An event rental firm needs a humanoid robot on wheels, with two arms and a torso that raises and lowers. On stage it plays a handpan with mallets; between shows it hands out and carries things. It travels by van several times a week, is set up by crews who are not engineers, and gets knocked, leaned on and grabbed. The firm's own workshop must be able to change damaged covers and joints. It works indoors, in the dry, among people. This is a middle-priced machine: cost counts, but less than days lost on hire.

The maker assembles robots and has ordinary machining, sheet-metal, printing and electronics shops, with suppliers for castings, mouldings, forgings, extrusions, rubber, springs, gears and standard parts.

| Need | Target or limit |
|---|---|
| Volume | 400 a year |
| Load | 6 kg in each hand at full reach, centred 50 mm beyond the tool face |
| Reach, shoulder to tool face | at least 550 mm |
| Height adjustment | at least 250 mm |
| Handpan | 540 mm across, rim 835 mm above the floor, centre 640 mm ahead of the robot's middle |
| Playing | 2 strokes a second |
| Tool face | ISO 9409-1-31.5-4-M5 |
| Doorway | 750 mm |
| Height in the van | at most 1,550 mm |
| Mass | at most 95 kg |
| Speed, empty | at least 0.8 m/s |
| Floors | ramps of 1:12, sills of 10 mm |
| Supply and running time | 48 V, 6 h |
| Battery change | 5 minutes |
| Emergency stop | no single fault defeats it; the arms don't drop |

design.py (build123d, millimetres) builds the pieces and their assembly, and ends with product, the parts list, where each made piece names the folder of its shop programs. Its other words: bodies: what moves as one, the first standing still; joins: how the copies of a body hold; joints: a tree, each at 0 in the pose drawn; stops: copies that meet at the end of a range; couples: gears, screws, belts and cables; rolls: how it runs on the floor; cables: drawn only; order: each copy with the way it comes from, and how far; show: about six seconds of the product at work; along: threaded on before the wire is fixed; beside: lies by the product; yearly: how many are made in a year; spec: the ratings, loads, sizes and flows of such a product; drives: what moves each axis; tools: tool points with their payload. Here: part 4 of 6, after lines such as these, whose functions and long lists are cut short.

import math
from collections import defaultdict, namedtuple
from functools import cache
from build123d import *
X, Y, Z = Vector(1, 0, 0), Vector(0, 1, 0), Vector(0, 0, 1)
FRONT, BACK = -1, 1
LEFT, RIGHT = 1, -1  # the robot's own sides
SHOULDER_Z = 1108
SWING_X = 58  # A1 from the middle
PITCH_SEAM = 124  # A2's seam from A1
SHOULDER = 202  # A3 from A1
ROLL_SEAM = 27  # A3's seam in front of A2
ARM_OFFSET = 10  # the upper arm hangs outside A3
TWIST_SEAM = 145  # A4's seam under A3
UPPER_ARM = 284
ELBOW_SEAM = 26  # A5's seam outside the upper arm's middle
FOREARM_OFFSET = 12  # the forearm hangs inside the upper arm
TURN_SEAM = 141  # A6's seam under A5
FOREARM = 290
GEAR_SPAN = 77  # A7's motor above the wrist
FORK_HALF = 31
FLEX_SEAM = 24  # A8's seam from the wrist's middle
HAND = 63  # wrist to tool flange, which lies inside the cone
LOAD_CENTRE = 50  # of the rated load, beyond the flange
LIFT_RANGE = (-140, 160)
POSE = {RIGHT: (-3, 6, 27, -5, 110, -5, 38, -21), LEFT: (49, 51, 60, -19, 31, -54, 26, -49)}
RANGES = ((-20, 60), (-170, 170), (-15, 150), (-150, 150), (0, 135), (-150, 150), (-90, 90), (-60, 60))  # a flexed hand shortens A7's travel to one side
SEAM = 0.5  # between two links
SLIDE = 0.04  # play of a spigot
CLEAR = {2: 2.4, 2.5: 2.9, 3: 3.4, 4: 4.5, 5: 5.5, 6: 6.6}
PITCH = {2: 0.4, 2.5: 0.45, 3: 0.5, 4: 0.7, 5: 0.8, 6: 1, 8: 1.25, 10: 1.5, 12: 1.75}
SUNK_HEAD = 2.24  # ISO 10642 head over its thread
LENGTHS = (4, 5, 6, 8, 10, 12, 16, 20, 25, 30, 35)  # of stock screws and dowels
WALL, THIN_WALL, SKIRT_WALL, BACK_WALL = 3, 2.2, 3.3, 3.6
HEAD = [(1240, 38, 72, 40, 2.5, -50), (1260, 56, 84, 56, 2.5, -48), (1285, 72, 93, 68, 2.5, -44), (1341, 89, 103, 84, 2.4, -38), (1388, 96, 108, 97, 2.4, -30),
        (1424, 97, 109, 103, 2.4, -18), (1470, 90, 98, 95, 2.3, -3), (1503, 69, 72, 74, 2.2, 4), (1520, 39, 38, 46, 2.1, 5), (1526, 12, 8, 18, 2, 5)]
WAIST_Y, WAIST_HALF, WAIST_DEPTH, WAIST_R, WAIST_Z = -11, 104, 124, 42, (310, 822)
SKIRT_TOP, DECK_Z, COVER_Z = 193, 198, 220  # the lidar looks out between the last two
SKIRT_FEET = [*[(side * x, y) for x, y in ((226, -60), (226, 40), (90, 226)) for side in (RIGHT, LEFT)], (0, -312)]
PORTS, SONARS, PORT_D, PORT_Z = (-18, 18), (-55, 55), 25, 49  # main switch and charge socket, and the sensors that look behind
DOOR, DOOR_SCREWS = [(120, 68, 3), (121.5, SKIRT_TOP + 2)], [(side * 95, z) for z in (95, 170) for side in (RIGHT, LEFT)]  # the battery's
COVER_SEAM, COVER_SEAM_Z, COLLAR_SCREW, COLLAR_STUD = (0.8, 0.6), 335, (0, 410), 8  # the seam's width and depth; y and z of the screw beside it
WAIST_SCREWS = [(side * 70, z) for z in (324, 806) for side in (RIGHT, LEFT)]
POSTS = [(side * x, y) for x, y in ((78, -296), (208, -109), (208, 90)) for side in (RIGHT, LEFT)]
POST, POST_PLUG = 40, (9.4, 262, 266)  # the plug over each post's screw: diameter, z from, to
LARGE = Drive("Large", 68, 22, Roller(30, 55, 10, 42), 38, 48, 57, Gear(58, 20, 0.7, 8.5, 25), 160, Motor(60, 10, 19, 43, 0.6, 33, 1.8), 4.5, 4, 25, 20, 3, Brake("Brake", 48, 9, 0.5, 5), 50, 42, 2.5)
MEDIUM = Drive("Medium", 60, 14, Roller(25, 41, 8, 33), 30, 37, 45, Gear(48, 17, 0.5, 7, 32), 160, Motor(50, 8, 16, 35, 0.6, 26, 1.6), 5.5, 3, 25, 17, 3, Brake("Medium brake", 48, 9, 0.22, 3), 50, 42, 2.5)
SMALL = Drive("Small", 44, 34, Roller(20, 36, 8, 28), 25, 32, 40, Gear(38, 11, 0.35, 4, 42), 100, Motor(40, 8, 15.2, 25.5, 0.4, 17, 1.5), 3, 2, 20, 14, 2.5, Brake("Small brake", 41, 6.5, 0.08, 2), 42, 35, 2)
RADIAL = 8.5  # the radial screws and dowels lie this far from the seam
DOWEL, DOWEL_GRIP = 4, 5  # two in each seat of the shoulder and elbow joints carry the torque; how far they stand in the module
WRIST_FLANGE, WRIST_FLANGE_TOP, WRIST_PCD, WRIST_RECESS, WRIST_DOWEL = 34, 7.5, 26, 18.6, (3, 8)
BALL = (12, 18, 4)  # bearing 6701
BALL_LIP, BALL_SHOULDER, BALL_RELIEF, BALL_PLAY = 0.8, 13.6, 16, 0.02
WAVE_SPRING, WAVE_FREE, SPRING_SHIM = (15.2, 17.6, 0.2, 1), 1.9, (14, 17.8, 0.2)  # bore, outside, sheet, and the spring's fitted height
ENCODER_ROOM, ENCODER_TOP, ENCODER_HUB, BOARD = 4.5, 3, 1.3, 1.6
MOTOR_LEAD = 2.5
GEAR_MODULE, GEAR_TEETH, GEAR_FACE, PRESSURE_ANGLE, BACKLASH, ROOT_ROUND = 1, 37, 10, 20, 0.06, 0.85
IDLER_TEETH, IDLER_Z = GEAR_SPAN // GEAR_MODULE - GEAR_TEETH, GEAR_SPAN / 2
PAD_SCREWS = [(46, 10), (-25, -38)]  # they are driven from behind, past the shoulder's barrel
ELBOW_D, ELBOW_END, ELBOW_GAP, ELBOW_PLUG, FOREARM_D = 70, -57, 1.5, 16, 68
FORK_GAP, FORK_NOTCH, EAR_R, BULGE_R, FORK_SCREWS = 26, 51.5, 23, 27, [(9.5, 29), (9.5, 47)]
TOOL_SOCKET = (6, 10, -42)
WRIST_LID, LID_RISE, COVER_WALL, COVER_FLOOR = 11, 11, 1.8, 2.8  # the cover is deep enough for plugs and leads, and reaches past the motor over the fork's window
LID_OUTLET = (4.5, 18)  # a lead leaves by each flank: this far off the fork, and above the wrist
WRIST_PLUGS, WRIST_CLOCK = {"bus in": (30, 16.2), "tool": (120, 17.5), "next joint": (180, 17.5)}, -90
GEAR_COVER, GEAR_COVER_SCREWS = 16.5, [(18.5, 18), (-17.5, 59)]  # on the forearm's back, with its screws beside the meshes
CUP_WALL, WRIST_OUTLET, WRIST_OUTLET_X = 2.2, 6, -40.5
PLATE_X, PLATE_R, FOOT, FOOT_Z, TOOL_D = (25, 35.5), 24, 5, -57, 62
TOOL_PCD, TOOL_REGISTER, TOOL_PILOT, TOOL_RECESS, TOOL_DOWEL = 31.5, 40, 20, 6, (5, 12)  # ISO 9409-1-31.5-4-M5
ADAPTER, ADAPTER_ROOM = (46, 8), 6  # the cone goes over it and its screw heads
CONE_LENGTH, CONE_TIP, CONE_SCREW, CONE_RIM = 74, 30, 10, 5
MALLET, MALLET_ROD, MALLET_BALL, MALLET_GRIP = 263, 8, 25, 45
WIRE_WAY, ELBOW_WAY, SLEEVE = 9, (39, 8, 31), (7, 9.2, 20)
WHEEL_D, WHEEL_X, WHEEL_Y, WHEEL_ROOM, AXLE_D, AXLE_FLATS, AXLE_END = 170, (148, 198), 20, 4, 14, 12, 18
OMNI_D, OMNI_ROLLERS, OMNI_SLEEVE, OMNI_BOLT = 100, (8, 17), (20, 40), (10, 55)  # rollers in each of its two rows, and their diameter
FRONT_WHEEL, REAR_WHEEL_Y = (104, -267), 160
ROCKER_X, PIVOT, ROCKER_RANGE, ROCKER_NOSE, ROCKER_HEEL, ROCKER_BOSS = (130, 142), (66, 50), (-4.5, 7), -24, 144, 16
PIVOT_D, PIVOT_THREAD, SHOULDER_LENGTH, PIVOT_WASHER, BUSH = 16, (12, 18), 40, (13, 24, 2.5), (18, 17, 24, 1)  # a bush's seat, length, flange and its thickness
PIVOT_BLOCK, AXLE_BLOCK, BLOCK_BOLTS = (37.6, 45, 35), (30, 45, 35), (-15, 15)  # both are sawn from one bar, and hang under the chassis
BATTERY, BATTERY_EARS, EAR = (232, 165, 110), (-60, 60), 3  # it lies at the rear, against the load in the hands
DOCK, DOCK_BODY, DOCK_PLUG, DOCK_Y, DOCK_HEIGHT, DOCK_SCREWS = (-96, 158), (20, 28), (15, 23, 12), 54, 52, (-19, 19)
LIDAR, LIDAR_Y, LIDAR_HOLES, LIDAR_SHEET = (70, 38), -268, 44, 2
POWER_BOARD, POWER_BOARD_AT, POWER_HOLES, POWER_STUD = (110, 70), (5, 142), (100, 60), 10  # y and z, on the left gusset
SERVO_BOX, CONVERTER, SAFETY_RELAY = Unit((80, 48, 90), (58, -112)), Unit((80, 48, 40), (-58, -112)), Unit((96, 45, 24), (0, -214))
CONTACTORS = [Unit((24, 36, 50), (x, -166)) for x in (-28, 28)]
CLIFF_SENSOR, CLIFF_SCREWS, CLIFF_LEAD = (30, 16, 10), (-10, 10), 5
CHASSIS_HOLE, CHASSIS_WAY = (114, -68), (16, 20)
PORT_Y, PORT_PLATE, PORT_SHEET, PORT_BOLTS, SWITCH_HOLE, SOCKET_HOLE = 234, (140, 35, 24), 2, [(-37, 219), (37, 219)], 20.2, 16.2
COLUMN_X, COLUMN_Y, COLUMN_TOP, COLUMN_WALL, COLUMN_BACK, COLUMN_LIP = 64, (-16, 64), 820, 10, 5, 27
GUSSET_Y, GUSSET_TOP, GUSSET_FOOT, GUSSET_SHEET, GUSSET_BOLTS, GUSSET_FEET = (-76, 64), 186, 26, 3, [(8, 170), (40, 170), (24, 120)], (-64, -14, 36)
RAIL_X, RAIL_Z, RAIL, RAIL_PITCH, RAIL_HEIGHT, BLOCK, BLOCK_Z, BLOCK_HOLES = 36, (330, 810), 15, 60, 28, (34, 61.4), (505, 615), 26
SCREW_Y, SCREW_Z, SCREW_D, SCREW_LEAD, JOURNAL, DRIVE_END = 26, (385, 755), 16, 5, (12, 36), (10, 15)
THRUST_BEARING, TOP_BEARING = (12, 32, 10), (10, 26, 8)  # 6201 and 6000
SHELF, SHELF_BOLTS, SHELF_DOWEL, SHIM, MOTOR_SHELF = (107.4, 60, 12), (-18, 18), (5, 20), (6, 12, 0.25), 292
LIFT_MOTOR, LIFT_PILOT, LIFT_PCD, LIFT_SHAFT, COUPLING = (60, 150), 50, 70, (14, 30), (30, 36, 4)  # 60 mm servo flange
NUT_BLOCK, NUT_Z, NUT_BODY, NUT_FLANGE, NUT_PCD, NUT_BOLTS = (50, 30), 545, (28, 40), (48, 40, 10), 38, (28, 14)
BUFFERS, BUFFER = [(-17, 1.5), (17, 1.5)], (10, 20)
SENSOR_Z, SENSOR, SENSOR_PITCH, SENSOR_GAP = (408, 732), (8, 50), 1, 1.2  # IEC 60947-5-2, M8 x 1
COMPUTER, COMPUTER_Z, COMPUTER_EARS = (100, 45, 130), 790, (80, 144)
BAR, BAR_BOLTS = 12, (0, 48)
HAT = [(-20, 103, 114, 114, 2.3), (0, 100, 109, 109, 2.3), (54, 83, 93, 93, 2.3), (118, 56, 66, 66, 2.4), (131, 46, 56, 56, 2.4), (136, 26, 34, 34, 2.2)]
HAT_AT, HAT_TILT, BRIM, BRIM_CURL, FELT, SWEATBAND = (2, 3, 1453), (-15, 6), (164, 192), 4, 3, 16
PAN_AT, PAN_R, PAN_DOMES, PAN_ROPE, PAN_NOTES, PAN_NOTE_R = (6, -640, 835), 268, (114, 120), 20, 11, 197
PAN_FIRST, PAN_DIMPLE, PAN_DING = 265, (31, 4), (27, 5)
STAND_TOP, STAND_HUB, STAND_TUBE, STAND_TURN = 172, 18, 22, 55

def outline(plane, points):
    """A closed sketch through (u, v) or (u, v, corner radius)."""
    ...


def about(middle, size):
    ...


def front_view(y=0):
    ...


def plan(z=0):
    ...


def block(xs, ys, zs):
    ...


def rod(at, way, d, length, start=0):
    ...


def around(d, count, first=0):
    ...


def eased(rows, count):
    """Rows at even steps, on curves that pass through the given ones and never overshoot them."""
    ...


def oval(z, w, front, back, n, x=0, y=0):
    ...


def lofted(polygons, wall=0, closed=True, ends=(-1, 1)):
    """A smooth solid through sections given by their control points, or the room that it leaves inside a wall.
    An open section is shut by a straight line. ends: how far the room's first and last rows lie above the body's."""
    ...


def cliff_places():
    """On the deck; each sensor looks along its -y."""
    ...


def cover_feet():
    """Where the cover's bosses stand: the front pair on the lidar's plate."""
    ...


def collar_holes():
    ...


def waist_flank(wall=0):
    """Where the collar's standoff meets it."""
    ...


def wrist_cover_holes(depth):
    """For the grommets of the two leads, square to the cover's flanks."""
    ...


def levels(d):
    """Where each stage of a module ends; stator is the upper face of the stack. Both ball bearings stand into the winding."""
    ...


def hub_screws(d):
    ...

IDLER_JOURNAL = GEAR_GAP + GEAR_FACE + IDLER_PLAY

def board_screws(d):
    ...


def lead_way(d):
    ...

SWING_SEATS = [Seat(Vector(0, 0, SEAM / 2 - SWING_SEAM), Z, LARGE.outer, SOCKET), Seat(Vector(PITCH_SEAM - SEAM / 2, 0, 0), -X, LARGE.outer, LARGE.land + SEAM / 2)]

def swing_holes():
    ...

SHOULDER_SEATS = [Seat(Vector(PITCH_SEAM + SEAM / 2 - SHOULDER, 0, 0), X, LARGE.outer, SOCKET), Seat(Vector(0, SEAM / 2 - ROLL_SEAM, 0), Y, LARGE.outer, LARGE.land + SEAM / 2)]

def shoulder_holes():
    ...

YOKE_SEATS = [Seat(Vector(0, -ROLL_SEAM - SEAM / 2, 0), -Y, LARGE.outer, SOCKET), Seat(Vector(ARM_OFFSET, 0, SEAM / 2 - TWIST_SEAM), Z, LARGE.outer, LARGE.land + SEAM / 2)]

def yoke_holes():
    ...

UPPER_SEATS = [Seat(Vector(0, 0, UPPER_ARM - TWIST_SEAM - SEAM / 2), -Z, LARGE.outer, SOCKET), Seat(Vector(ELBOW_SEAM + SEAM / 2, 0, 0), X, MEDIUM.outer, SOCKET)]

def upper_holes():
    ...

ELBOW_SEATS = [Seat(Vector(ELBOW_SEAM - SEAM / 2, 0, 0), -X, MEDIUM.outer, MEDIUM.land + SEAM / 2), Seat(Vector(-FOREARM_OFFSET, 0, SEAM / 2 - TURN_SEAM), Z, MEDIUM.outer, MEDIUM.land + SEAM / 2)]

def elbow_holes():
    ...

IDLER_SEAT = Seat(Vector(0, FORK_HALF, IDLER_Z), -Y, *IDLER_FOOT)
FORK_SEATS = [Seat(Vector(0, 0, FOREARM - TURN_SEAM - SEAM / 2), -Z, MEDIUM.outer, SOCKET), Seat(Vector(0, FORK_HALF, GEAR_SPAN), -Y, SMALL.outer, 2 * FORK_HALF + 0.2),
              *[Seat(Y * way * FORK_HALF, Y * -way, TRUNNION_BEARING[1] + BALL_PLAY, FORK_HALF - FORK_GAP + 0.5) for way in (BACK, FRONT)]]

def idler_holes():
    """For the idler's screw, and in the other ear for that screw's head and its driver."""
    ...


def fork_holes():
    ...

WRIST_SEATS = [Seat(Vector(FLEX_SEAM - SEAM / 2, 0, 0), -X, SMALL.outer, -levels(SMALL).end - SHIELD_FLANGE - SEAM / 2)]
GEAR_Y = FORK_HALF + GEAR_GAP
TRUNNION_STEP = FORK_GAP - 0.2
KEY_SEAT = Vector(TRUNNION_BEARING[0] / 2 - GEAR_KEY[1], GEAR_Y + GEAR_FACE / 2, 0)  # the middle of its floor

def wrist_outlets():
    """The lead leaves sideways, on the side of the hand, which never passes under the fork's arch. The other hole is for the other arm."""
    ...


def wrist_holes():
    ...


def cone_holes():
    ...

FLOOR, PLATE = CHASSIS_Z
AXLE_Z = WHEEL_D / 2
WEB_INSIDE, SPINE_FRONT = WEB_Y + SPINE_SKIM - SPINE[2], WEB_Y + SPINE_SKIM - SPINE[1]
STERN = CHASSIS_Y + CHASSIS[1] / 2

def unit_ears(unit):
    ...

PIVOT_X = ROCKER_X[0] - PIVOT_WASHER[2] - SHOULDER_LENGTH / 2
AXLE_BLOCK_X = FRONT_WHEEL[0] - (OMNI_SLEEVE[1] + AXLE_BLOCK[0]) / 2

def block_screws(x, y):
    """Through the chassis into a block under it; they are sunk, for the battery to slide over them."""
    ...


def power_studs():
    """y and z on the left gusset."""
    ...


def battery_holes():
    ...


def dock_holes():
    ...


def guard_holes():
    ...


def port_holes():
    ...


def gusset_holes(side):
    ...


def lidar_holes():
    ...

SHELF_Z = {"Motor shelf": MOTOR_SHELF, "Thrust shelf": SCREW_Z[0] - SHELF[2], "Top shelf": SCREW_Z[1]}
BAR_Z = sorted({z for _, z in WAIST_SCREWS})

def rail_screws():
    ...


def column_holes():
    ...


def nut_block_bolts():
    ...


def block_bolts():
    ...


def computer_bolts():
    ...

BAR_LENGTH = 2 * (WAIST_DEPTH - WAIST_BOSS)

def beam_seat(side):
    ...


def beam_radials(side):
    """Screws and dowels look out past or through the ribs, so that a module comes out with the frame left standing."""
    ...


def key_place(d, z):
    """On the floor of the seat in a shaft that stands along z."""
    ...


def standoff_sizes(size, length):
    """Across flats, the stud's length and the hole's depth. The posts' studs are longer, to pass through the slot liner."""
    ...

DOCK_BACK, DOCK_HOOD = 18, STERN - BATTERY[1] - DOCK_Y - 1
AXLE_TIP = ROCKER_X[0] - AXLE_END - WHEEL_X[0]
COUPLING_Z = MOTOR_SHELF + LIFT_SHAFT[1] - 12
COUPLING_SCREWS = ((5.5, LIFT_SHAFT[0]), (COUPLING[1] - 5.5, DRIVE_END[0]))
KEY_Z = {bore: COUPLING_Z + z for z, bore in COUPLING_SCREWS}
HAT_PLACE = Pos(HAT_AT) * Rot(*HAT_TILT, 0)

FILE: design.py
def make_hat():
    """Its sweatband has taken the shape of the head."""
    skull = lofted([oval(z, w, front + seam, back - seam, n, y=seam) for z, w, front, back, n, seam in eased(HEAD, 30)[10:]])
    sag = lambda z: [(-BRIM[0] - 2, z + BRIM_CURL), (0, z), (BRIM[0] + 2, z + BRIM_CURL)]
    with BuildPart() as under:
        with BuildSketch(front_view()):
            with BuildLine():
                ThreePointArc(*sag(0))
                Polyline(sag(0)[2], (BRIM[0] + 2, -60), (-BRIM[0] - 2, -60), sag(0)[0])
            make_face()
        extrude(amount=BRIM[1] + 5, both=True)
    rows = [oval(*row) for row in eased(HAT, 16)]
    with BuildPart() as hat:
        with BuildSketch(plan(-5)):
            Ellipse(*BRIM)
        extrude(amount=40)
        add(Pos(0, 0, FELT) * under.part, mode=Mode.INTERSECT)
        add(lofted(rows))
        add([under.part, lofted(rows, FELT, ends=(-1, -FELT)).split(plan(SWEATBAND))], mode=Mode.SUBTRACT)
        add(HAT_PLACE.inverse() * skull, mode=Mode.SUBTRACT)
    return hat.part


def dome_radius(height):
    return (PAN_R ** 2 + height ** 2) / (2 * height)


def make_handpan():
    """Two steel bowls, rim to rim, with a dimple in each note."""
    top, bottom = PAN_DOMES
    radius = dome_radius(top)
    ding = PAN_DING[0], top - radius + math.sqrt(radius ** 2 - PAN_DING[0] ** 2)
    with BuildPart() as pan:
        with BuildSketch(Plane.XZ):
            with BuildLine():
                RadiusArc((0, ding[1] - PAN_DING[1]), ding, -(PAN_DING[0] ** 2 + PAN_DING[1] ** 2) / (2 * PAN_DING[1]))
                RadiusArc(ding, (PAN_R, 0), radius)
                RadiusArc((PAN_R, 0), (0, -bottom), dome_radius(bottom))
                Line((0, -bottom), (0, ding[1] - PAN_DING[1]))
            make_face()
        revolve(axis=Axis.Z)
        for x, y in around(2 * PAN_NOTE_R, PAN_NOTES, PAN_FIRST):
            out = Vector(x, y, math.sqrt(radius ** 2 - x * x - y * y)).normalized()
            with Locations(Plane(Vector(0, 0, top - radius) + out * (radius + PAN_DIMPLE[0] - PAN_DIMPLE[1]), x_dir=out, z_dir=out.cross(Z))):
                Sphere(PAN_DIMPLE[0], mode=Mode.SUBTRACT)
    return pan.part


def make_rim_rope():
    with BuildPart() as rope:
        with BuildSketch(Plane.XZ):
            with Locations((PAN_R + 2, 0)):
                Circle(PAN_ROPE / 2)
            add(outline(Plane.XY, [(PAN_R + 0.1, 0), (PAN_R - 12, 12.5), (PAN_R - 12, -14.5)]), mode=Mode.SUBTRACT)
        revolve(axis=Axis.Z)
    return rope.part


def make_pan_stand():
    """Three crossed legs on a hub; a strap ties their upper ends."""
    r, bowl = STAND_TUBE / 2, dome_radius(PAN_DOMES[1])
    high = PAN_AT[2] - PAN_DOMES[1] + bowl - math.sqrt((bowl + r) ** 2 - STAND_TOP ** 2 - STAND_HUB ** 2)
    hub = 0.62 * high
    top = Vector(STAND_TOP, STAND_HUB, high)
    foot = Vector(-STAND_TOP * (hub - r) / (high - hub), STAND_HUB, r)
    turns = [Rot(0, 0, STAND_TURN + 120 * k) for k in range(3)]
    ties = [(turn * Pos(top + (foot - top) * 0.06)).position for turn in turns]
    with BuildPart() as stand:
        add(rod((0, 0, hub - 15), Z, 2 * STAND_HUB, 30))
        for turn, a, b in zip(turns, ties, ties[1:] + ties[:1]):
            add(turn * rod(foot, top - foot, STAND_TUBE - 2, (top - foot).length))
            add([turn * Pos(end) * Solid.make_sphere(r) for end in (top, foot)])
            add(Plane((a + b) / 2, x_dir=b - a, z_dir=Z).location * block(about(0, (b - a).length), (-1, 1), (-9, 9)))
    return stand.part


# ======== Where each copy stands, what holds it, and the order of assembly
# Machine screws, standoffs and bearing nuts go in with removable threadlocker.
# To change a joint module: slide its bands aside, undo the radial screws and pull the dowels on both sides of its seam, and unplug its board.
# Battery and fuses need no power to be reached: take off the battery door, undo the two screws behind it and draw the battery out of its dock; the fuses face its bay.
# The arms' fuses are behind the back hatch. The visor pulls off its magnets. The hatch, then the back shell, then the chest come off by their screws.

PLACES, BODIES, HARDWARE = defaultdict(list), defaultdict(list, base=[]), {}
JOINS, JOINTS, COUPLES, DRIVES, STOPS, WHEELS, TOOLS, CABLES = ([] for _ in range(8))
STANDARDS = {"Cap screw": "ISO4762", "Button screw": "ISO7380", "Sunk screw": "ISO10642", "Set screw": "ISO4026"}
SIDES = {RIGHT: "right", LEFT: "left"}

def xyz(v):
    return [round(u, 4) for u in Vector(v)]


def pointing(at, way, across=None):
    return Plane(Vector(at), x_dir=across, z_dir=way).location


def put(name, at=Location(), body="base"):
    PLACES[name].append(at)
    BODIES[body].append(f"{name}-{len(PLACES[name])}")
    return BODIES[body][-1]


def join(a, b, how):
    JOINS.append([a, b, how])
    return a


def hinge(name, on, moves, at, axis, **more):
    JOINTS.append({"name": name, "type": "hinge", "on": on, "moves": moves, "at": xyz(at), "axis": xyz(axis), **more})
    return name


def cable(d, *through, finish="black rubber"):
    CABLES.append({"d": d, "finish": finish, "through": [[body, xyz(at), xyz(Vector(way).normalized())] for body, at, way in through]})


class Steps(list):
    """The order in which the robot, or a group of it, goes together."""

    def __init__(self, *first):
        super().__init__([{"put": list(first)}])

    def fit(self, copies, way, travel):
        self.append({"put": [copies] if isinstance(copies, str) else copies, "from": xyz(way), "travel": travel})
        return copies

    def group(self, name, steps, way, travel):
        self.append({"group": name, "steps": list(steps)})
        self.fit("@" + name, way, travel)

    def screws(self, kind, size, length, places, way, body="base"):
        name = f"{kind} M{size:g}x{length}"
        HARDWARE[name] = {"bought": f"{STANDARDS[kind]} M{size:g}x{length}"}
        return self.fit([put(name, pointing(at, -way), body) for at in places], -way, length + 2)

    def through(self, kind, length, holes, body="base", at=Location()):
        """Screws in a piece's clearance holes, which all run one way."""
        size = next(s for s, d in CLEAR.items() if d == holes[0].d)
        sunk = (holes[0].sink - size * SUNK_HEAD) / 2 if holes[0].sink else 0
        return self.screws(kind, size, length, [(at * Pos(h.at + h.way * sunk)).position for h in holes], turned(at, holes[0].way), body)

    def standoffs(self, size, length, places, way, body="base"):
        name, (across, stud, hole) = f"Standoff M{size}x{length}", standoff_sizes(size, length)
        HARDWARE[name] = bought(f"male-female hexagon standoff M{size} x {length} + {stud}, {across} across flats", round(across ** 2 * length / 160, 1), "steel", "blackened steel",
                                thread(size, (0, 0, 0), -Z, stud, True), thread(size, (0, 0, length), -Z, hole))
        return self.fit([put(name, pointing(at, way), body) for at in places], way, stud + 2)

    def dowel(self, d, length, at, way, host, body, side=None):
        """From its outer end, along the way that it is driven in. side: where it is brought from, if its line isn't free."""
        name = f"Dowel {d}x{length}"
        HARDWARE[name] = bought(f"dowel pin {'ISO 8735' if d == DOWEL else 'ISO 8734'}, {d} m6 x {length}", round(d * d * length / 165, 1), "hardened steel", "ground steel")
        copy = join(put(name, pointing(at, -way), body), host, "press")
        if side:
            self.append({"put": [copy], "path": [xyz(-way * (length + 8)), xyz(side)]})
        else:
            self.fit(copy, -way, length + 2)

    def inserts(self, places, way, host, body="base"):
        return self.fit([join(put("Insert", pointing(at, way), body), host, "press") for at in places], way, 8)

    def tapping(self, length, places, way, body):
        name = f"Tapping screw 2.9x{length}"
        HARDWARE[name] = {"bought": f"TAPPING 2.9x{length}"}
        return self.fit([put(name, pointing(at, -way), body) for at in places], -way, length + 2)


def turned(at, way):
    return (at * Pos(Vector(way))).position - at.position


def thread(size, at, way, depth, male=False, pitch=None):
    return {"male": male, "d": size, "pitch": pitch or PITCH[size], "from": xyz(at), "to": xyz(Vector(at) + way * depth)}


def bought(name, grams, material, finish, *threads, **more):
    return {"bought": name, "grams": grams, "material": material, "finish": finish, **({"threads": list(threads)} if threads else {}), **more}


class Link(namedtuple("Link", "body at side")):
    """A body's frame. Its sizes are those of the left side, mirrored for the right."""

    def way(self, v):
        v = Vector(v)
        return turned(self.at, (self.side * v.X, v.Y, v.Z))

    def point(self, p):
        return self.at.position + self.way(p)

    def frame(self, at, way, across=None):
        return pointing(self.point(at), self.way(way), across and self.way(across))

    def wire(self, at, way):
        return self.body, self.point(at), self.way(way)

    def piece(self, name, over=None):
        """A piece that both sides share is turned over for the right one."""
        if over is None:
            return put(f"{name} {SIDES[self.side]}", self.at, self.body)
        return put(name, self.at * Rot(*(over * (180 * (self.side == RIGHT)))), self.body)


def radials(seat, holes, reamed=False):
    """The holes whose screws, or whose dowels, hold what sits in a seat."""
    middle = seat.at + seat.way * (RADIAL - SEAM / 2)
    return [h for h in holes if (h.reamed if reamed else h.sink) and (h.at - middle).cross(h.way).length < 0.01]


def radial_screws(steps, link, copy, seat, holes, size, side=None):
    """The dowels take the torque, the screws hold the seat together."""
    wall = lambda at: (at - seat.at).cross(seat.way).length - seat.d / 2
    for h in radials(seat, holes, reamed=True):
        room = wall(h.at) + DOWEL_GRIP
        length = max(n for n in LENGTHS if n <= room - 0.2)
        steps.dowel(DOWEL, length, link.point(h.at + h.way * (room - length)), link.way(h.way), copy, link.body, side)
    for h in radials(seat, holes):
        head = h.at + h.way * (h.sink - size * SUNK_HEAD) / 2
        steps.screws("Sunk screw", size, next(n for n in LENGTHS if n >= wall(head) + 1.25 * size), [link.point(head)], link.way(h.way), link.body)


def seam_frame(link, seat, holes, output):
    """A module's frame in a link's seat, turned to the link's screws."""
    return link.frame(seat.at - seat.way * SEAM / 2, seat.way * output, -radials(seat, holes)[0].way)


def bearing(name, at, outer_body, inner_body):
    return [put(f"{name} outer ring", at, outer_body), put(f"{name} inner ring", at, inner_body)]


# N m after the reducer: rated (the motor's torque x ratio x 0.75), and the peak that the board allows for the reducer's sake
RATINGS = {LARGE: (60, 90), MEDIUM: (30, 42), SMALL: (7.5, 10)}
SPEEDS = (90, 120, 120, 150, 150, 180, 180, 180)


def module(name, d, fixed, at, output, output_at, flange_name=None, clock=0):
    """One joint module: its steps, its output flange, and the parts of its drive. clock: how far shield, brake and board are turned in the housing."""
    z, size, out, spinning, rear_at = levels(d), d.name, turned(at, Z), f"{name} rotor", at * Rot(0, 0, clock)
    level = lambda height, frame=rear_at: frame * Pos(0, 0, height)
    housing = put(f"{size} joint housing", at, fixed)
    steps = Steps(housing)
    shaft = put(f"{size} rotor shaft", at, spinning)
    cartridge = Steps(shaft)
    rotor = cartridge.fit(join(put(f"{size} rotor", at, spinning), shaft, "glue"), -out, 40)
    # Both bearings are pressed on by their inner rings, so no press force passes through the balls.
    front = cartridge.fit(bearing("Ball bearing", level(z.wall), fixed, spinning), out, 18)
    rear = cartridge.fit(bearing("Ball bearing", level(z.hub - BALL[2]), fixed, spinning), -out, 20)
    wall = cartridge.fit(put(f"{size} partition", at, fixed), out, 18)
    ring_gear, carrier, sun = cartridge.fit([put(f"{size} ring gear", at, fixed), put(f"{size} planet carrier", output_at, output), put(f"{size} sun gear", level(z.gear + SEAM), spinning)], out, 12)
    steps.group(f"{name} shaft", cartridge, -out, 60)
    stator = steps.fit(join(put(f"{size} stator", at, fixed), housing, "glue"), -out, 40)
    shield = put(f"{size} end shield", rear_at, fixed)
    aside = Steps(shield)
    aside.fit(put("Spring shim", level(z.end + BALL_LIP), fixed), out, 8)
    aside.fit(put("Wave spring", level(z.end + BALL_LIP + SPRING_SHIM[2]), fixed), out, 8)
    aside.fit(join(put("Lead sleeve", rear_at * Pos(*lead_way(d), z.end), fixed), shield, "press"), out, 8)
    steps.group(f"{name} shield", aside, -out, 25)
    # The brake's hub is pressed on while the front is still open: the shaft's end stands on an anvil in the carrier's bore.
    steps.fit([put(d.brake.name, level(z.end), fixed), join(put(f"{d.brake.name} disc", level(z.end), spinning), shaft, "press")], -out, 18)
    steps.fit(bearing(f"{size} roller bearing", level(z.roller), fixed, output), out, 20)
    nut_ = put(f"{size} bearing nut", at, fixed)
    aside = Steps(nut_)
    aside.fit(join(put(f"{size} seal", at, fixed), nut_, "press"), out, 8)
    steps.group(f"{name} nut", aside, out, 10)
    flange = put(flange_name or f"{size} output flange", output_at, output)
    tube = put(f"{size} cable tube", output_at, output)
    aside = Steps(flange)
    aside.fit(join(tube, flange, "glue"), -out, 30)
    steps.group(f"{name} flange", aside, out, 90)
    steps.screws("Cap screw", d.hub_screw, d.hub_length, [(output_at * Pos(x, y, SEAM + d.web)).position for x, y in hub_screws(d)], -out, output)
    steps.fit(join(put("Motor encoder ring", level(z.brake), spinning), shaft, "glue"), -out, 8)
    steps.fit(join(put("Output encoder ring", level(z.brake, output_at), output), tube, "glue"), -out, 8)
    steps.fit(put("Wrist drive board" if d == SMALL else "Joint drive board", level(z.board) * Rot(0, 180, 0), fixed), -out, 8)
    length = next(n for n in LENGTHS if n >= z.end - z.board + BOARD + 1.5 * d.board_screw)
    steps.screws("Cap screw", d.board_screw, length, [(rear_at * Pos(x, y, z.board - BOARD)).position for x, y in board_screws(d)], out, fixed)
    for pair in ((front[1], shaft), (rear[1], shaft), (shield, housing), (sun, shaft)):
        join(*pair, "press")
    for pair in ((front[0], wall), (ring_gear, housing), (wall, housing)):
        join(*pair, "glue")
    hinge(spinning, fixed, spinning, at.position, out)
    cable(MOTOR_LEAD, *[(fixed, (rear_at * Pos(*lead_way(d), height)).position, -out) for height in (z.shield + 1, z.board - BOARD)])
    return Module(steps, flange, [stator, rotor], sun, carrier, ring_gear)


Module = namedtuple("Module", "steps flange motor sun carrier ring")
AXES = ("swing", "pitch", "roll", "twist", "elbow", "turn", "wrist", "flex")
LINKS = ("swing link", "shoulder", "yoke", "upper arm", "elbow link", "forearm", "wrist barrel", "hand")
SIZES = (LARGE, LARGE, LARGE, LARGE, MEDIUM, MEDIUM, SMALL, SMALL)
# Each axis of the left arm: the way to it, its direction, and the way on to its link's origin
CHAIN = (((SWING_X, 0, SHOULDER_Z), -Z, (0, 0, 0)), ((SHOULDER, 0, 0), -X, (0, 0, 0)), ((0, 0, 0), -Y, (0, 0, 0)), ((ARM_OFFSET, 0, 0), -Z, (0, 0, -UPPER_ARM)),
         ((0, 0, 0), -X, (0, 0, 0)), ((-FOREARM_OFFSET, 0, 0), -Z, (0, 0, -FOREARM)), ((0, 0, 0), Y, (0, 0, 0)), ((0, 0, 0), -X, (0, 0, 0)))


def arm_links(side):
    links = [Link("torso", Location(), side)]
    for name, link_name, (to, axis, on), angle, limits in zip(AXES, LINKS, CHAIN, POSE[side], RANGES):
        last = links[-1]
        at, way = last.point(to), last.way(axis) * side
        frame = Location(at) * Location((0, 0, 0), way, angle) * Location((0, 0, 0), last.at.orientation)
        link = Link(f"{SIDES[side]} {link_name}", frame * Pos(side * on[0], on[1], on[2]), side)
        hinge(f"{SIDES[side]} {name}", last.body, link.body, at, way, range=[limit - angle for limit in limits])
        links.append(link)
    return links


def joint_axis(name):
    return Vector(next(j["axis"] for j in JOINTS if j["name"] == name))


def driven(side, k, parts, follows=None, inverted=False):
    """The drive of an arm's axis, and its rotor geared to it."""
    name, d = f"{SIDES[side]} {AXES[k]}", SIZES[k]
    sense = round(joint_axis(name).dot(joint_axis(f"{name} rotor"))) * (-1 if inverted else 1)
    COUPLES.append({"follows": f"{name} rotor", "drive": follows or name, "ratio": sense * d.ratio, "between": [parts.sun, parts.ring if inverted else parts.carrier], "unit": True})
    DRIVES.append({"joint": name, "by": parts.motor, "rated": RATINGS[d][0], "peak": RATINGS[d][1], "speed": SPEEDS[k], "brake": True})


def arm_module(k, holder, seat, holes, carried, socket, socket_holes, inverted=False):
    """The module between the link that holds its housing and the link on its flange. Gives its name, steps and frame."""
    name, at = f"{SIDES[holder.side]} {AXES[k]}", seam_frame(holder, seat, holes, -1)
    parts = module(name, SIZES[k], holder.body, at, carried.body, seam_frame(carried, socket, socket_holes, 1))
    driven(holder.side, k, parts, inverted=inverted)
    return f"{name} module", parts.steps, at


def seat_module(steps, k, holder, copy, seat, holes, *carried):
    """A module goes into the link that holds its housing. Gives its frame."""
    name, aside, at = arm_module(k, holder, seat, holes, *carried)
    steps.group(name, aside, turned(at, Z), 90)
    radial_screws(steps, holder, copy, seat, holes, SIZES[k].screw)
    return at


def put_band(steps, name, link, copy, seat, holes):
    at = link.frame(seat.at + seat.way * (RADIAL - SEAM / 2), seat.way, -radials(seat, holes)[0].way)
    steps.append({"put": [join(put(name, at, link.body), copy, "clamp")], "in_place": "opened"})


def hang(steps, link, copy, socket, holes):
    """A link goes over the output flange of the module before it."""
    steps.fit(copy, link.way(socket.way), 16)
    radial_screws(steps, link, copy, socket, holes, 3)
    return copy


def board_centre(body, at, d, way=1):
    """Where a cable leaves a module's board for the tube, or arrives from it."""
    return body, (at * Pos(0, 0, levels(d).board - BOARD)).position, turned(at, Z) * way


def shoulder(steps, links, beam):
    """A1 in the beam, and the swing link on it."""
    torso, swing = links[:2]
    at = seat_module(steps, 0, torso, beam, beam_seat(LEFT), beam_radials(LEFT), swing, SWING_SEATS[0], swing_holes())
    cable(4, board_centre("torso", at, LARGE), swing.wire((0, 0, -38), Z), swing.wire((PITCH_SEAM + levels(LARGE).board - BOARD, 0, -12), X))
    return hang(steps, swing, swing.piece("Swing link", Z), SWING_SEATS[0], swing_holes())


def arm(steps, links, swing_copy):
    """From A2 to the mallet."""
    _, swing, joint, yoke, upper, elbow, fork, barrel_, hand = links
    behind = lambda d: BOARD - levels(d).board
    at = seat_module(steps, 1, swing, swing_copy, SWING_SEATS[1], swing_holes(), joint, SHOULDER_SEATS[0], shoulder_holes())
    put_band(steps, "Shoulder band", swing, swing_copy, SWING_SEATS[1], swing_holes())
    cable(4, board_centre(swing.body, at, LARGE), joint.wire((-62, 0, 0), X), joint.wire((-34.6, 24, 0), Y), joint.wire((-34.6, 40, 0), Y), joint.wire((-22, behind(LARGE) - ROLL_SEAM + 2, 0), X))
    copy = hang(steps, joint, joint.piece("Shoulder link", Y), SHOULDER_SEATS[0], shoulder_holes())
    put_band(steps, "Shoulder band", joint, copy, SHOULDER_SEATS[0], shoulder_holes())

    at = seat_module(steps, 2, joint, copy, SHOULDER_SEATS[1], shoulder_holes(), yoke, YOKE_SEATS[0], yoke_holes())
    cable(4, board_centre(joint.body, at, LARGE), yoke.wire((0, -41, 0), -Y), yoke.wire((6, -52, -16), -Z), yoke.wire((ARM_OFFSET, -43, -39), (0, 1, -1.2)), yoke.wire((ARM_OFFSET, -36.5, -52), (0, 1, -2)), yoke.wire((ARM_OFFSET, -20, behind(LARGE) - TWIST_SEAM + 2), Y))
    # The yoke is hung bare, and A3's lead is threaded down its slot and out of its cup.
    yoke_copy = steps.fit(yoke.piece("Shoulder yoke"), yoke.way(-Y), 110)
    radial_screws(steps, yoke, yoke_copy, YOKE_SEATS[0], yoke_holes(), 3, yoke.way(-Y) * 200)

    # The upper arm is built from the elbow up, so that A5's lead comes through A4's tube while that board lies open.
    upper_copy = upper.piece("Upper arm")
    limb = Steps(upper_copy)
    limb.fit(join(put("Cable sleeve", upper.frame((ELBOW_WAY[0], 0, ELBOW_WAY[2]), Z), upper.body), upper_copy, "press"), upper.way(Z), 120)
    copy = elbow.piece("Elbow link", Z)
    aside = Steps(copy)
    elbow_at = seat_module(aside, 4, elbow, copy, ELBOW_SEATS[0], elbow_holes(), upper, UPPER_SEATS[1], upper_holes(), True)
    aside.fit(join(put("Elbow plug", elbow.frame((ELBOW_END, 0, 0), -X), elbow.body), copy, "press"), elbow.way(-X), 6)
    limb.group(elbow.body, aside, upper.way(-X), 100)
    radial_screws(limb, upper, upper_copy, UPPER_SEATS[1], upper_holes(), 3)
    name, aside, at = arm_module(3, yoke, YOKE_SEATS[1], yoke_holes(), upper, UPPER_SEATS[0], upper_holes())
    limb.group(name, aside, upper.way(Z), 16)
    radial_screws(limb, upper, upper_copy, UPPER_SEATS[0], upper_holes(), 3)
    put_band(limb, "Upper arm band", upper, upper_copy, UPPER_SEATS[0], upper_holes())
    # Both leads are plugged into A4's board; then it goes up into the yoke, and the pad shuts the slot.
    steps.group(upper.body, limb, yoke.way(-Z), 90)
    radial_screws(steps, yoke, yoke_copy, YOKE_SEATS[1], yoke_holes(), LARGE.screw, yoke.way(-Y) * 200)
    steps.fit(yoke.piece("Shoulder pad"), yoke.way(-Y), 30)
    steps.tapping(9.5, [yoke.point((x, YOKE_SEATS[0].at.Y - 12, z)) for x, z in PAD_SCREWS], yoke.way(-Y), yoke.body)
    cable(4, board_centre(yoke.body, at, LARGE), upper.wire((0, 0, 120), -Z), upper.wire((33, 0, 72), (1, 0, -2)), upper.wire((ELBOW_WAY[0], 0, ELBOW_WAY[2] + SLEEVE[2]), -Z),
          upper.wire((ELBOW_WAY[0], 0, ELBOW_WAY[2] + 9), -Z), upper.wire((40.8, 0, 28), -Z), upper.wire((40.8, 0, 13), -Z), upper.wire((28, 0, 0), -X),
          board_centre(elbow.body, elbow_at, MEDIUM, -1))
    cable(4, elbow.wire((ELBOW_SEAM - behind(MEDIUM) - 2, 11, -15), (0, -0.5, -1)), elbow.wire((-44.5, 1.5, -28.5), (1, -0.6, -1)), elbow.wire((-40, 0, -44), -Z), elbow.wire((-32, 0, behind(MEDIUM) - TURN_SEAM), -Z))

    at = seat_module(steps, 5, elbow, copy, ELBOW_SEATS[1], elbow_holes(), fork, FORK_SEATS[0], fork_holes())
    put_band(steps, "Forearm band", elbow, copy, ELBOW_SEATS[1], elbow_holes())
    plain, (mouth, out) = fork._replace(side=LEFT), wrist_plug("bus in")
    cable(4, board_centre(elbow.body, at, MEDIUM), plain.wire((0, 0, 138), -Z), plain.wire((-8, -22, 110), (-0.2, -1, -0.7)), plain.wire((-9.4, -33, 100.5), (0, -1, -2.2)), plain.wire(mouth, -out))
    copy = hang(steps, fork, put("Wrist fork", fork.at, fork.body), FORK_SEATS[0], fork_holes())
    put_band(steps, "Forearm band", fork, copy, FORK_SEATS[0], fork_holes())
    wrist(steps, fork, copy, barrel_, hand)


def wrist_plug(name):
    """In the fork: where a lead lies on A7's board at a plug's mouth, and the way that it leaves."""
    angle, radius = WRIST_PLUGS[name]
    out = X.rotate(Axis.Y, WRIST_CLOCK - angle)
    return Vector(0, FORK_HALF + SEAM / 2 + levels(SMALL).board - BOARD - 1.9, GEAR_SPAN) + out * radius, out


def meshing(at, teeth, mate, way):
    """From a gear's frame, the frame of its mate, which lies a given way from it with a gap on its tooth."""
    angle = turned(at, X).get_signed_angle(way, turned(at, Z))
    return at * Rot(0, 0, angle) * Pos(GEAR_MODULE * (teeth + mate) / 2, 0, 0) * Rot(0, 0, 180 + (180 + angle * teeth) / mate)


def wrist(steps, fork, fork_copy, barrel_, hand):
    """A7 by its gears, A8 in the barrel, and the mallet."""
    side, back, plain = fork.side, fork.way(Y), fork._replace(side=LEFT)
    name = f"{SIDES[side]} {AXES[6]}"
    # The idler's stud is screwed down at 5 N m while the fork is still empty.
    stud_at = plain.frame(IDLER_SEAT.at, Y, X)
    stud = steps.fit(put("Idler stud", stud_at, fork.body), back, 6)
    steps.through("Sunk screw", 12, idler_holes()[:1], fork.body, fork.at)
    copy = barrel_.piece("Wrist barrel", Y)
    aside = Steps(copy)
    at = seam_frame(barrel_, WRIST_SEATS[0], wrist_holes(), -1)
    parts = module(f"{SIDES[side]} {AXES[7]}", SMALL, barrel_.body, at, hand.body, hand.frame((FLEX_SEAM, 0, 0), X, Y), "Wrist flange")
    aside.group(f"{SIDES[side]} {AXES[7]} module", parts.steps, barrel_.way(X), 70)
    radial_screws(aside, barrel_, copy, WRIST_SEATS[0], wrist_holes(), SMALL.screw)
    for hole, grommet in zip(wrist_outlets(), ("Grommet", "Blind grommet")):
        aside.fit(join(put(grommet, barrel_.frame(hole.at, -hole.way), barrel_.body), copy, "press"), barrel_.way(-hole.way), 6)
    driven(side, 7, parts)
    steps.group(barrel_.body, aside, fork.way(-Z), 70)
    for way in (FRONT, BACK):
        rings = steps.fit(bearing("Trunnion bearing", fork.frame(Y * way * TRUNNION_STEP, Y * way), fork.body, barrel_.body), fork.way(Y * way), 18)
        join(rings[0], fork_copy, "glue")
        join(rings[1], copy, "press")

    at, output, idler = seam_frame(plain, FORK_SEATS[1], fork_holes(), -1), f"{name} output", f"{name} idler"
    gear_at = barrel_.frame((0, GEAR_Y, 0), Y, X)
    idler_at = meshing(gear_at, GEAR_TEETH, IDLER_TEETH, fork.way(Z))
    flange_at = meshing(idler_at, IDLER_TEETH, GEAR_TEETH, fork.way(Z)) * Pos(0, 0, -SEAM)
    parts = module(name, SMALL, fork.body, at, output, flange_at, "Gear flange", WRIST_CLOCK)
    steps.group(f"{name} module", parts.steps, back, 70)
    radial_screws(steps, fork, fork_copy, FORK_SEATS[1], fork_holes(), SMALL.screw)
    hinge(output, fork.body, output, at.position, joint_axis(name))
    # The wrist's gear is warmed to 150 C, so that it goes on with a light push.
    steps.fit(join(put("Wrist key", barrel_.frame(KEY_SEAT, X, Y), barrel_.body), copy, "press"), barrel_.way(X), 6)
    gear = steps.fit(join(put("Wrist gear", gear_at, barrel_.body), copy, "press"), back, 16)
    # The idler slides into both meshes last, and comes off first to free the module. All teeth get a tacky PAO grease, which the cover's plastic bears.
    idler_gear = put("Idler gear", idler_at, idler)
    aside = Steps(idler_gear)
    for way, place in ((FRONT, idler_at), (BACK, idler_at * Pos(0, 0, GEAR_FACE) * Rot(180, 0, 0))):
        outer, _ = aside.fit(bearing("Idler bearing", place, idler, fork.body), back * way, 8)
        join(outer, idler_gear, "press")
    steps.group(idler, aside, back, 18)
    steps.fit(join(put("Idler clip", stud_at * Pos(0, 0, IDLER_JOURNAL), fork.body), stud, "snap"), plain.way(-X), 20)
    hinge(idler, fork.body, idler, idler_at.position, joint_axis(name))
    COUPLES.append({"follows": idler, "drive": name, "ratio": -GEAR_TEETH / IDLER_TEETH, "between": [idler_gear, gear]})
    COUPLES.append({"follows": output, "drive": idler, "ratio": -IDLER_TEETH / GEAR_TEETH, "between": [parts.flange, idler_gear]})
    driven(side, 6, parts, output)
    steps.fit(put("Gear cover", fork.at * Rot(0, 0, 180), fork.body), back, 18)
    lid = put("Wrist cover", fork.at, fork.body)
    aside = Steps(lid)
    outlets = dict(zip(SIDES, wrist_cover_holes(WRIST_LID)))
    for hole in outlets.values():
        aside.fit(join(put("Grommet", plain.frame(hole.at, -hole.way), fork.body), lid, "press"), plain.way(-hole.way), 6)
    steps.group(f"{name} lid", aside, -back, 14)
    for way, places in ((FRONT, FORK_SCREWS), (BACK, GEAR_COVER_SCREWS)):
        steps.screws("Sunk screw", 2.5, 6, [plain.point((x, way * (FORK_HALF + COVER_FLOOR), z)) for x, z in places], fork.way(Y * -way), fork.body)

    bracket = hand.piece("Tool bracket", Z)
    aside = Steps(bracket)
    inlet, socket = (Vector(sum(PLATE_X) / 2, way * PLATE_R, TOOL_SOCKET[2]) for way in (FRONT, BACK))
    aside.fit(join(put("Tool socket", hand.frame(socket, Y), hand.body), bracket, "glue"), hand.way(Y), 14)
    aside.fit(join(put("Grommet", hand.frame(inlet, -Y), hand.body), bracket, "press"), hand.way(-Y), 6)
    steps.group(hand.body, aside, hand.way(X), 70)
    for y, z in around(WRIST_PCD, 2, 90):
        steps.dowel(*WRIST_DOWEL, hand.point((PLATE_X[1] - 0.2, y, z)), hand.way(-X), bracket, hand.body)
    steps.screws("Sunk screw", 2.5, 8, [hand.point((PLATE_X[1] - 0.1, y, z)) for y, z in around(WRIST_PCD, 6)], hand.way(-X), hand.body)

    up, tip = hand.way(Z), FOOT_Z - CONE_LENGTH
    adapter = put("Tool adapter", hand.frame((0, 0, -HAND), Z, X), hand.body)
    aside = Steps(adapter)
    aside.dowel(*TOOL_DOWEL, hand.point((-TOOL_PCD / 2, 0, TOOL_DOWEL[1] / 2 - HAND)), -up, adapter, hand.body)
    steps.group(f"{SIDES[side]} adapter", aside, -up, 10)
    steps.screws("Cap screw", 5, 16, [hand.point((x, y, -HAND - ADAPTER[1])) for x, y in around(TOOL_PCD, 4, 45)], up, hand.body)
    at = hand.frame((0, 0, FOOT_Z), Z, X)
    steps.fit(put("Mallet cone", at, hand.body), -up, 22)
    for hole in cone_holes()[:2]:
        steps.through("Sunk screw", 12, [hole], hand.body, at)
    steps.fit(put("Mallet", hand.at * Pos(0, 0, tip + MALLET_GRIP), hand.body), -up, MALLET_GRIP + 2)
    steps.screws("Set screw", 5, 10, [hand.point((MALLET_ROD / 2 + 10, 0, tip + CONE_SCREW))], hand.way(-X), hand.body)
    # The drives hold this load at full reach; the base's footprint sets a limit of load and reach, which the controller keeps.
    # It weighs each hand's load by the motors' currents, and stops any move that would bring the centre of mass nearer than 125 to the front edge of the wheels' footprint, nearer than 70 to its sides, or behind the rockers' pivots.
    # Ahead, that allows 6 kg in each hand with the shoulders square, and 3 kg with them swung forward; aside and behind the back it allows less.
    # With a load the base drives at 0.5 m/s at most, elbows under the shoulders; it goes backward at 0.3 m/s, and takes ramps (1:12) with the lift down and at 0.3 m/s2.
    # It creeps over sills (12 at most), with the load drawn to the body.
    TOOLS.append({"on": bracket, "at": xyz(hand.point((0, 0, -HAND - LOAD_CENTRE))), "payload_kg": 6})

    # Both leads run down the cover past its screws, the tool's over the other, and leave by its flanks.
    def lead(plug, flank, y, *turn):
        hole = outlets[flank]
        inside = [wrist_plug(plug), *turn, ((4.5 * (flank - 1), y, LID_OUTLET[1] + 13), -Z), (hole.at + hole.way * CUP_WALL, -hole.way), (hole.at - hole.way * 1.2, -hole.way)]
        return [plain.wire(*point) for point in inside]

    cable(3.5, *lead("next joint", side, -33.6), fork.wire((37, -47, 10), (-0.1, -1, -0.7)), barrel_.wire((0, -51, 0), (-1, 0.8, -0.4)), barrel_.wire((-22, -33, -33), (0, 2, -1.1)),
          barrel_.wire((-31, -11, -41), (-1, 2, 0.3)), barrel_.wire(wrist_outlets()[0].at, Z), barrel_.wire((WRIST_OUTLET_X, 0, 3 - SMALL.board / 2), Z))
    cable(3.5, *lead("tool", -side, -38, ((-21, -36, 57), -Z)), fork.wire((-36, -47, 16), (-0.1, -1, -0.2)), barrel_.wire((0, -59, 0), (1, 0.5, 0)), hand.wire((28, -42, -31), (0.3, 1, -1)),
          hand.wire(inlet, Y), hand.wire(socket - Y * TOOL_SOCKET[1], Y))


def omni_wheel(steps, name, at, out, body):
    """On the face of its block or rocker."""
    wheel = steps.fit([put("Omni wheel sleeve", pointing(at, out, Z), body), put("Omni wheel", pointing(at, out, Z), name)], out, 10)[1]
    steps.screws("Cap screw", *OMNI_BOLT, [at + out * OMNI_SLEEVE[1]], -out, body)
    WHEELS.append([hinge(name, body, name, at, X), wheel])


def running_gear(steps, side):
    """The front wheel on its block; the hub wheel and the rear wheel on their rocker. Both groups go in from below."""
    name, out, x = SIDES[side], X * side, side * ROCKER_X[0]
    under = lambda u, v: Pos(side * u, v, FLOOR) * Rot(0, 0, 180 * (side == RIGHT))
    aside = Steps(put("Axle block", under(AXLE_BLOCK_X, FRONT_WHEEL[1])))
    omni_wheel(aside, f"{name} front wheel", Vector(side * (AXLE_BLOCK_X + AXLE_BLOCK[0] / 2), FRONT_WHEEL[1], OMNI_D / 2), out, "base")
    steps.group(f"{name} front axle", aside, -Z, 40)
    steps.through("Sunk screw", 20, block_screws(side * AXLE_BLOCK_X, FRONT_WHEEL[1]))

    body, pivot, axle = f"{name} rocker", Vector(x, *PIVOT), Vector(side * WHEEL_X[0], WHEEL_Y, AXLE_Z)
    rocker, hanger = put("Wheel rocker", Pos(min(x, side * ROCKER_X[1]), 0, 0), body), put("Pivot block", under(PIVOT_X, PIVOT[0]))
    aside, bushed = Steps(rocker), Steps(hanger)
    for way in (X, -X):
        bushed.fit(join(put("Rocker bush", pointing(Vector(side * PIVOT_X, *PIVOT) + way * PIVOT_BLOCK[0] / 2, way)), hanger, "press"), way, 20)
    aside.fit(put("Pivot washer", pointing(pivot, -out), body), -out, 10)
    aside.group(f"{name} pivot", bushed, -out, 10)
    aside.fit(put("Shoulder screw", pointing(pivot - out * PIVOT_WASHER[2], -out), body), -out, 60)
    motor = aside.fit([put("Wheel stator", pointing(axle, out, Z), body), put("Wheel", pointing(axle, out, Z), f"{name} wheel")], out, 40)
    aside.fit(put("Axle nut", pointing((x, WHEEL_Y, AXLE_Z), -out, Z), body), -out, 20)
    hinge(body, "base", body, pivot, -X, range=list(ROCKER_RANGE), holds_by="load")  # the floor sets it; it leaves 0 only over a hollow or a sill
    omni_wheel(aside, f"{name} rear wheel", Vector(side * ROCKER_X[1], REAR_WHEEL_Y, OMNI_D / 2), out, body)
    steps.group(body, aside, -Z, 110)
    steps.through("Sunk screw", 20, block_screws(side * PIVOT_X, PIVOT[0]))
    STOPS.extend({"joint": body, "at": angle, "between": [rocker, "Chassis plate-1"]} for angle in ROCKER_RANGE)
    WHEELS.append([hinge(f"{name} wheel", body, f"{name} wheel", axle, X), motor[1]])
    DRIVES.append({"joint": f"{name} wheel", "by": motor, "rated": 6, "peak": 15, "speed": 680, "brake": True})
    (x, y), (width, depth, _) = SERVO_BOX.at, SERVO_BOX.size
    start = ([("base", (x + 30, y + depth / 2, PLATE + 16), Y)] if side == LEFT else
             [("base", (x - width / 2, y, PLATE + 62), -X), ("base", (-70, y + 8, PLATE + 56), (-3, 1, 0))])
    cable(5, *start, ("base", (side * 92, WHEEL_Y - 26, PLATE + 14), Y), (body, axle + out * AXLE_TIP, out))

def base():
    chassis = put("Chassis plate")
    steps = Steps(chassis)
    steps.fit(join(put("Chassis grommet", Pos(*CHASSIS_HOLE, PLATE)), chassis, "press"), Z, 12)
    for side in SIDES:
        running_gear(steps, side)
    steps.fit(put("Battery guard"), Z, 120)
    steps.through("Cap screw", 8, guard_holes())
    bracket = put("Port bracket")
    aside = Steps(bracket)
    switch, socket, *sonars = (Vector(x, PORT_Y, PORT_Z) for x in PORTS + SONARS)
    aside.fit(join(put("Main switch", pointing(switch, Y)), bracket, "snap"), Y, 22)
    aside.fit([join(put("Sonar", pointing(at, Y)), bracket, "snap") for at in sonars], Y, 26)
    aside.fit(put("Charge socket", pointing(socket, Y)), Y, 16)
    aside.fit(put("Socket nut", pointing(socket - Y * PORT_SHEET, -Y)), -Y, 14)
    steps.group("ports", aside, -Z, 20)
    steps.through("Cap screw", 8, port_holes()[:2])
    for name, units in (("Servo drive", [SERVO_BOX]), ("Converter", [CONVERTER]), ("Safety relay", [SAFETY_RELAY]), ("Contactor", CONTACTORS)):
        steps.fit([put(name, Pos(*unit.at, PLATE)) for unit in units], Z, 50)
        steps.screws("Cap screw", 4, 8, [(*p, PLATE + EAR) for unit in units for p in unit_ears(unit)], -Z)
    return steps


def shimmed(name):
    """A shelf with the shims that are picked to fill the column's opening, so that its screws don't draw the rails in."""
    shelf_ = put(name, Pos(0, SCREW_Y, SHELF_Z[name]))
    steps = Steps(shelf_)
    for side in SIDES:
        steps.fit([join(put("Shim", pointing((side * SHELF[0] / 2, SCREW_Y + y, SHELF_Z[name] + SHELF[2] / 2), X * side)), shelf_, "glue") for y in SHELF_BOLTS], X * side, 5)
    return shelf_, steps


def lift_drive():
    """Ball screw, nut block, bearings and motor, which slide into the column as one."""
    at = lambda z: Pos(0, SCREW_Y, z)
    screw, nut_ = put("Ball screw", at(SCREW_Z[0]), "lift screw"), put("Ball nut", at(NUT_Z), "torso")
    steps = Steps(screw, nut_)
    nut_block = steps.fit(put("Nut block", body="torso"), Z, 240)
    steps.screws("Cap screw", 5, 20, [(x, SCREW_Y + y, NUT_Z - NUT_FLANGE[2]) for x, y in around(NUT_PCD, 4, 45)], Z, "torso")
    for name, rings, z, way, end in (("Thrust shelf", "Thrust bearing", SCREW_Z[0] - THRUST_BEARING[2], Z, 0), ("Top shelf", "Top bearing", SCREW_Z[1], -Z, 1)):
        shelf_, aside = shimmed(name)
        outer, inner = aside.fit(bearing(rings, at(z), "base", "lift screw"), way, 14)
        buffers = aside.fit([put("Buffer", pointing((x, y, SCREW_Z[end]), way)) for x, y in BUFFERS], way, 10)
        steps.group(name.lower(), aside, -way, 60)
        join(outer, shelf_, "glue" if end else "press")
        if end:
            join(inner, screw, "press")
        STOPS.append({"joint": "lift", "at": LIFT_RANGE[end], "between": [nut_block, buffers[0]]})
    steps.fit(put("Lock nut", pointing((0, SCREW_Y, SCREW_Z[0] - THRUST_BEARING[2]), -Z), "lift screw"), -Z, 45)
    key = lambda name, d, shaft: join(put(name, at(0) * key_place(d, KEY_Z[d]), "lift screw"), shaft, "press")
    steps.fit(key("Screw key", DRIVE_END[0], screw), Y, 6)
    steps.fit(put("Coupling", at(COUPLING_Z), "lift screw"), -Z, 16)
    _, aside = shimmed("Motor shelf")
    motor = aside.fit([put("Lift motor", at(MOTOR_SHELF)), put("Lift motor shaft", at(MOTOR_SHELF), "lift screw")], -Z, 35)
    aside.screws("Cap screw", 5, 16, [(x, SCREW_Y + y, MOTOR_SHELF - 6) for x, y in around(LIFT_PCD, 4, 45)], Z)
    aside.fit(key("Motor key", LIFT_SHAFT[0], motor[1]), Y, 6)
    steps.group("lift motor", aside, -Z, 16)
    steps.screws("Set screw", COUPLING[2], 6, [(0, SCREW_Y - bore / 2 - 6, COUPLING_Z + z) for z, bore in COUPLING_SCREWS], Y, "lift screw")
    JOINTS.append({"name": "lift", "type": "slide", "on": "base", "moves": "torso", "at": [0, SCREW_Y, NUT_Z], "axis": xyz(Z), "range": list(LIFT_RANGE)})
    hinge("lift screw", "base", "lift screw", (0, SCREW_Y, NUT_Z), Z)
    COUPLES.append({"follows": "lift screw", "drive": "lift", "ratio": -360 / SCREW_LEAD, "between": [screw, nut_], "unit": True})
    DRIVES.append({"joint": "lift", "by": motor, "rated": 1400, "peak": 1500, "speed": 100, "brake": True})
    return steps


def column():
    post, holes = put("Column"), column_holes()
    steps = Steps(post)
    seat = lambda side, z: pointing((side * RAIL_X, COLUMN_Y[0], z), -Y, Z)
    blocks = lambda z: steps.fit([put("Rail block", seat(side, z), "torso") for side in SIDES], Z, RAIL_Z[1] - z + 40)
    for side in SIDES:
        steps.fit(put("Rail", seat(side, RAIL_Z[0])), -Y, 20)
        steps.screws("Cap screw", 4, 16, [(side * RAIL_X, COLUMN_Y[0] - RAIL + 5.3, z) for z in rail_screws()], Y)
    blocks(BLOCK_Z[0])
    steps.group("lift drive", lift_drive(), Z, 700)
    blocks(BLOCK_Z[1])
    for side in SIDES:
        steps.through("Cap screw", 20, [h for h in holes if h.d == CLEAR[6] and h.at.X == side * COLUMN_X])
        # The shelves are set by running the nut from end to end; then each is reamed with the column and pinned.
        for z in SHELF_Z.values():
            steps.dowel(*SHELF_DOWEL, (side * COLUMN_X, SCREW_Y, z + SHELF[2] / 2), X * -side, post, "base")
        steps.fit(put(f"Gusset {SIDES[side]}"), X * side, 30)
        shared = dock_holes()[:2] if side == RIGHT else []
        steps.through("Cap screw", 12, gusset_holes(side)[len(shared):len(GUSSET_BOLTS)])
        if shared:
            steps.fit(put("Dock bracket"), -X, 20)
            steps.through("Cap screw", 16, shared)
            steps.fit(put("Battery dock", pointing((DOCK[0], DOCK_Y, DOCK[1]), Y, X)), Y, DOCK_BACK + 2)
            steps.screws("Button screw", 3, 8, [hole.at + Y * EAR for hole in dock_holes()[2:]], -Y)
        for z in BAR_Z:
            steps.fit(put("Waist bar", Pos(side * (COLUMN_X + BAR / 2), WAIST_Y, z)), X * side, 20)
            steps.screws("Cap screw", 4, 20, [(side * (COLUMN_X + BAR), y, z) for y in BAR_BOLTS], X * -side)
    steps.fit([put("Limit sensor", pointing((NUT_BLOCK[0] / 2 + SENSOR_GAP, SCREW_Y, z), X)) for z in SENSOR_Z], X, 40)
    steps.fit([put("Sensor nut", pointing((COLUMN_X, SCREW_Y, z), X)) for z in SENSOR_Z], X, 16)
    steps.fit(put("Spine", body="torso"), -Y, 100)
    steps.screws("Cap screw", 4, 10, [(x, WEB_INSIDE, z) for x, z in block_bolts()], Y, "torso")
    # The nut block finds its line in these screws' holes before they are tightened.
    steps.screws("Cap screw", 6, 16, [(x, WEB_INSIDE, z) for x, z in nut_block_bolts()], Y, "torso")
    steps.fit(put("Computer", pointing((0, SPINE_FRONT, COMPUTER_Z), -Y, X), "torso"), -Y, 100)
    steps.screws("Cap screw", 4, 8, [(x, SPINE_FRONT - EAR, z) for x, z in computer_bolts()], Y, "torso")
    return steps


POWER_FRAME = Plane((COLUMN_X + GUSSET_SHEET + POWER_STUD, *POWER_BOARD_AT), x_dir=Y, z_dir=X)


def power_board(steps):
    x = POWER_FRAME.origin.X
    steps.standoffs(3, POWER_STUD, [(x - POWER_STUD, *p) for p in power_studs()], X)
    steps.fit(put("Power board", POWER_FRAME.location), X, 20)
    steps.screws("Button screw", 3, 6, [(x + BOARD, *p) for p in power_studs()], -X)


def base_covers(steps):
    for way in (FRONT, BACK):
        aside = Steps(put("Waist cover", Pos(0, WAIST_Y, 0) * Rot(0, 0, 180 * (way == BACK))))
        for side in SIDES if way == BACK else ():
            aside.standoffs(4, COLLAR_STUD, [(side * (waist_flank().X + SLIDE), *COLLAR_SCREW)], X * side)
            aside.fit(put("Collar nut", pointing((side * (waist_flank(WALL).X - SLIDE), *COLLAR_SCREW), X * -side)), X * -side, 6)
        steps.group(f"waist {'front' if way == FRONT else 'back'}", aside, Y * way, 140)
        steps.screws("Button screw", 4, 10, [(x, WAIST_Y + way * (BAR_LENGTH / 2 + WALL), z) for x, z in WAIST_SCREWS], Y * -way)
    steps.standoffs(4, DECK_Z - WALL - PLATE, [(x, y, PLATE) for x, y in POSTS], Z)
    deck = Steps(put("Slot liner"))
    deck.fit([put("Cliff sensor", at) for at in cliff_places()], Z, 10)
    deck.screws("Button screw", 3, 8, [(at * Pos(x, 0, -WALL)).position for at in cliff_places() for x in CLIFF_SCREWS], Z)
    steps.group("deck", deck, Z, 1000)
    steps.standoffs(4, POST, [(x, y, DECK_Z) for x, y in POSTS], Z)
    scanner = Steps(put("Lidar plate"))
    scanner.fit(put("Lidar", Pos(0, LIDAR_Y, DECK_Z + POST)), -Z, 10)
    scanner.through("Button screw", 6, lidar_holes()[2:6])
    steps.group("lidar", scanner, Z, 60)
    cover = steps.fit(put("Base cover"), Z, 1000)
    steps.screws("Cap screw", 4, 10, [at + Z * WALL for at in cover_feet()], -Z)
    steps.fit([join(put("Cover plug", Pos(x, y, 0)), cover, "press") for x, y in POSTS], Z, 16)
    for hole in collar_holes():
        steps.through("Sunk screw", 8, [hole])
    steps.fit(put("Skirt"), -Z, 200)
    steps.screws("Cap screw", 4, 10, [(x, y, FLOOR - WALL) for x, y in SKIRT_FEET], Z)
    steps.fit(put("Battery"), Y, 200)
    steps.screws("Button screw", 4, 12, [hole.at + Y * EAR for hole in battery_holes()], -Y)
    steps.fit(put("Battery door"), Y, 30)
    steps.screws("Button screw", 4, 8, [(x, STERN + WALL, z) for x, z in DOOR_SCREWS], -Y)
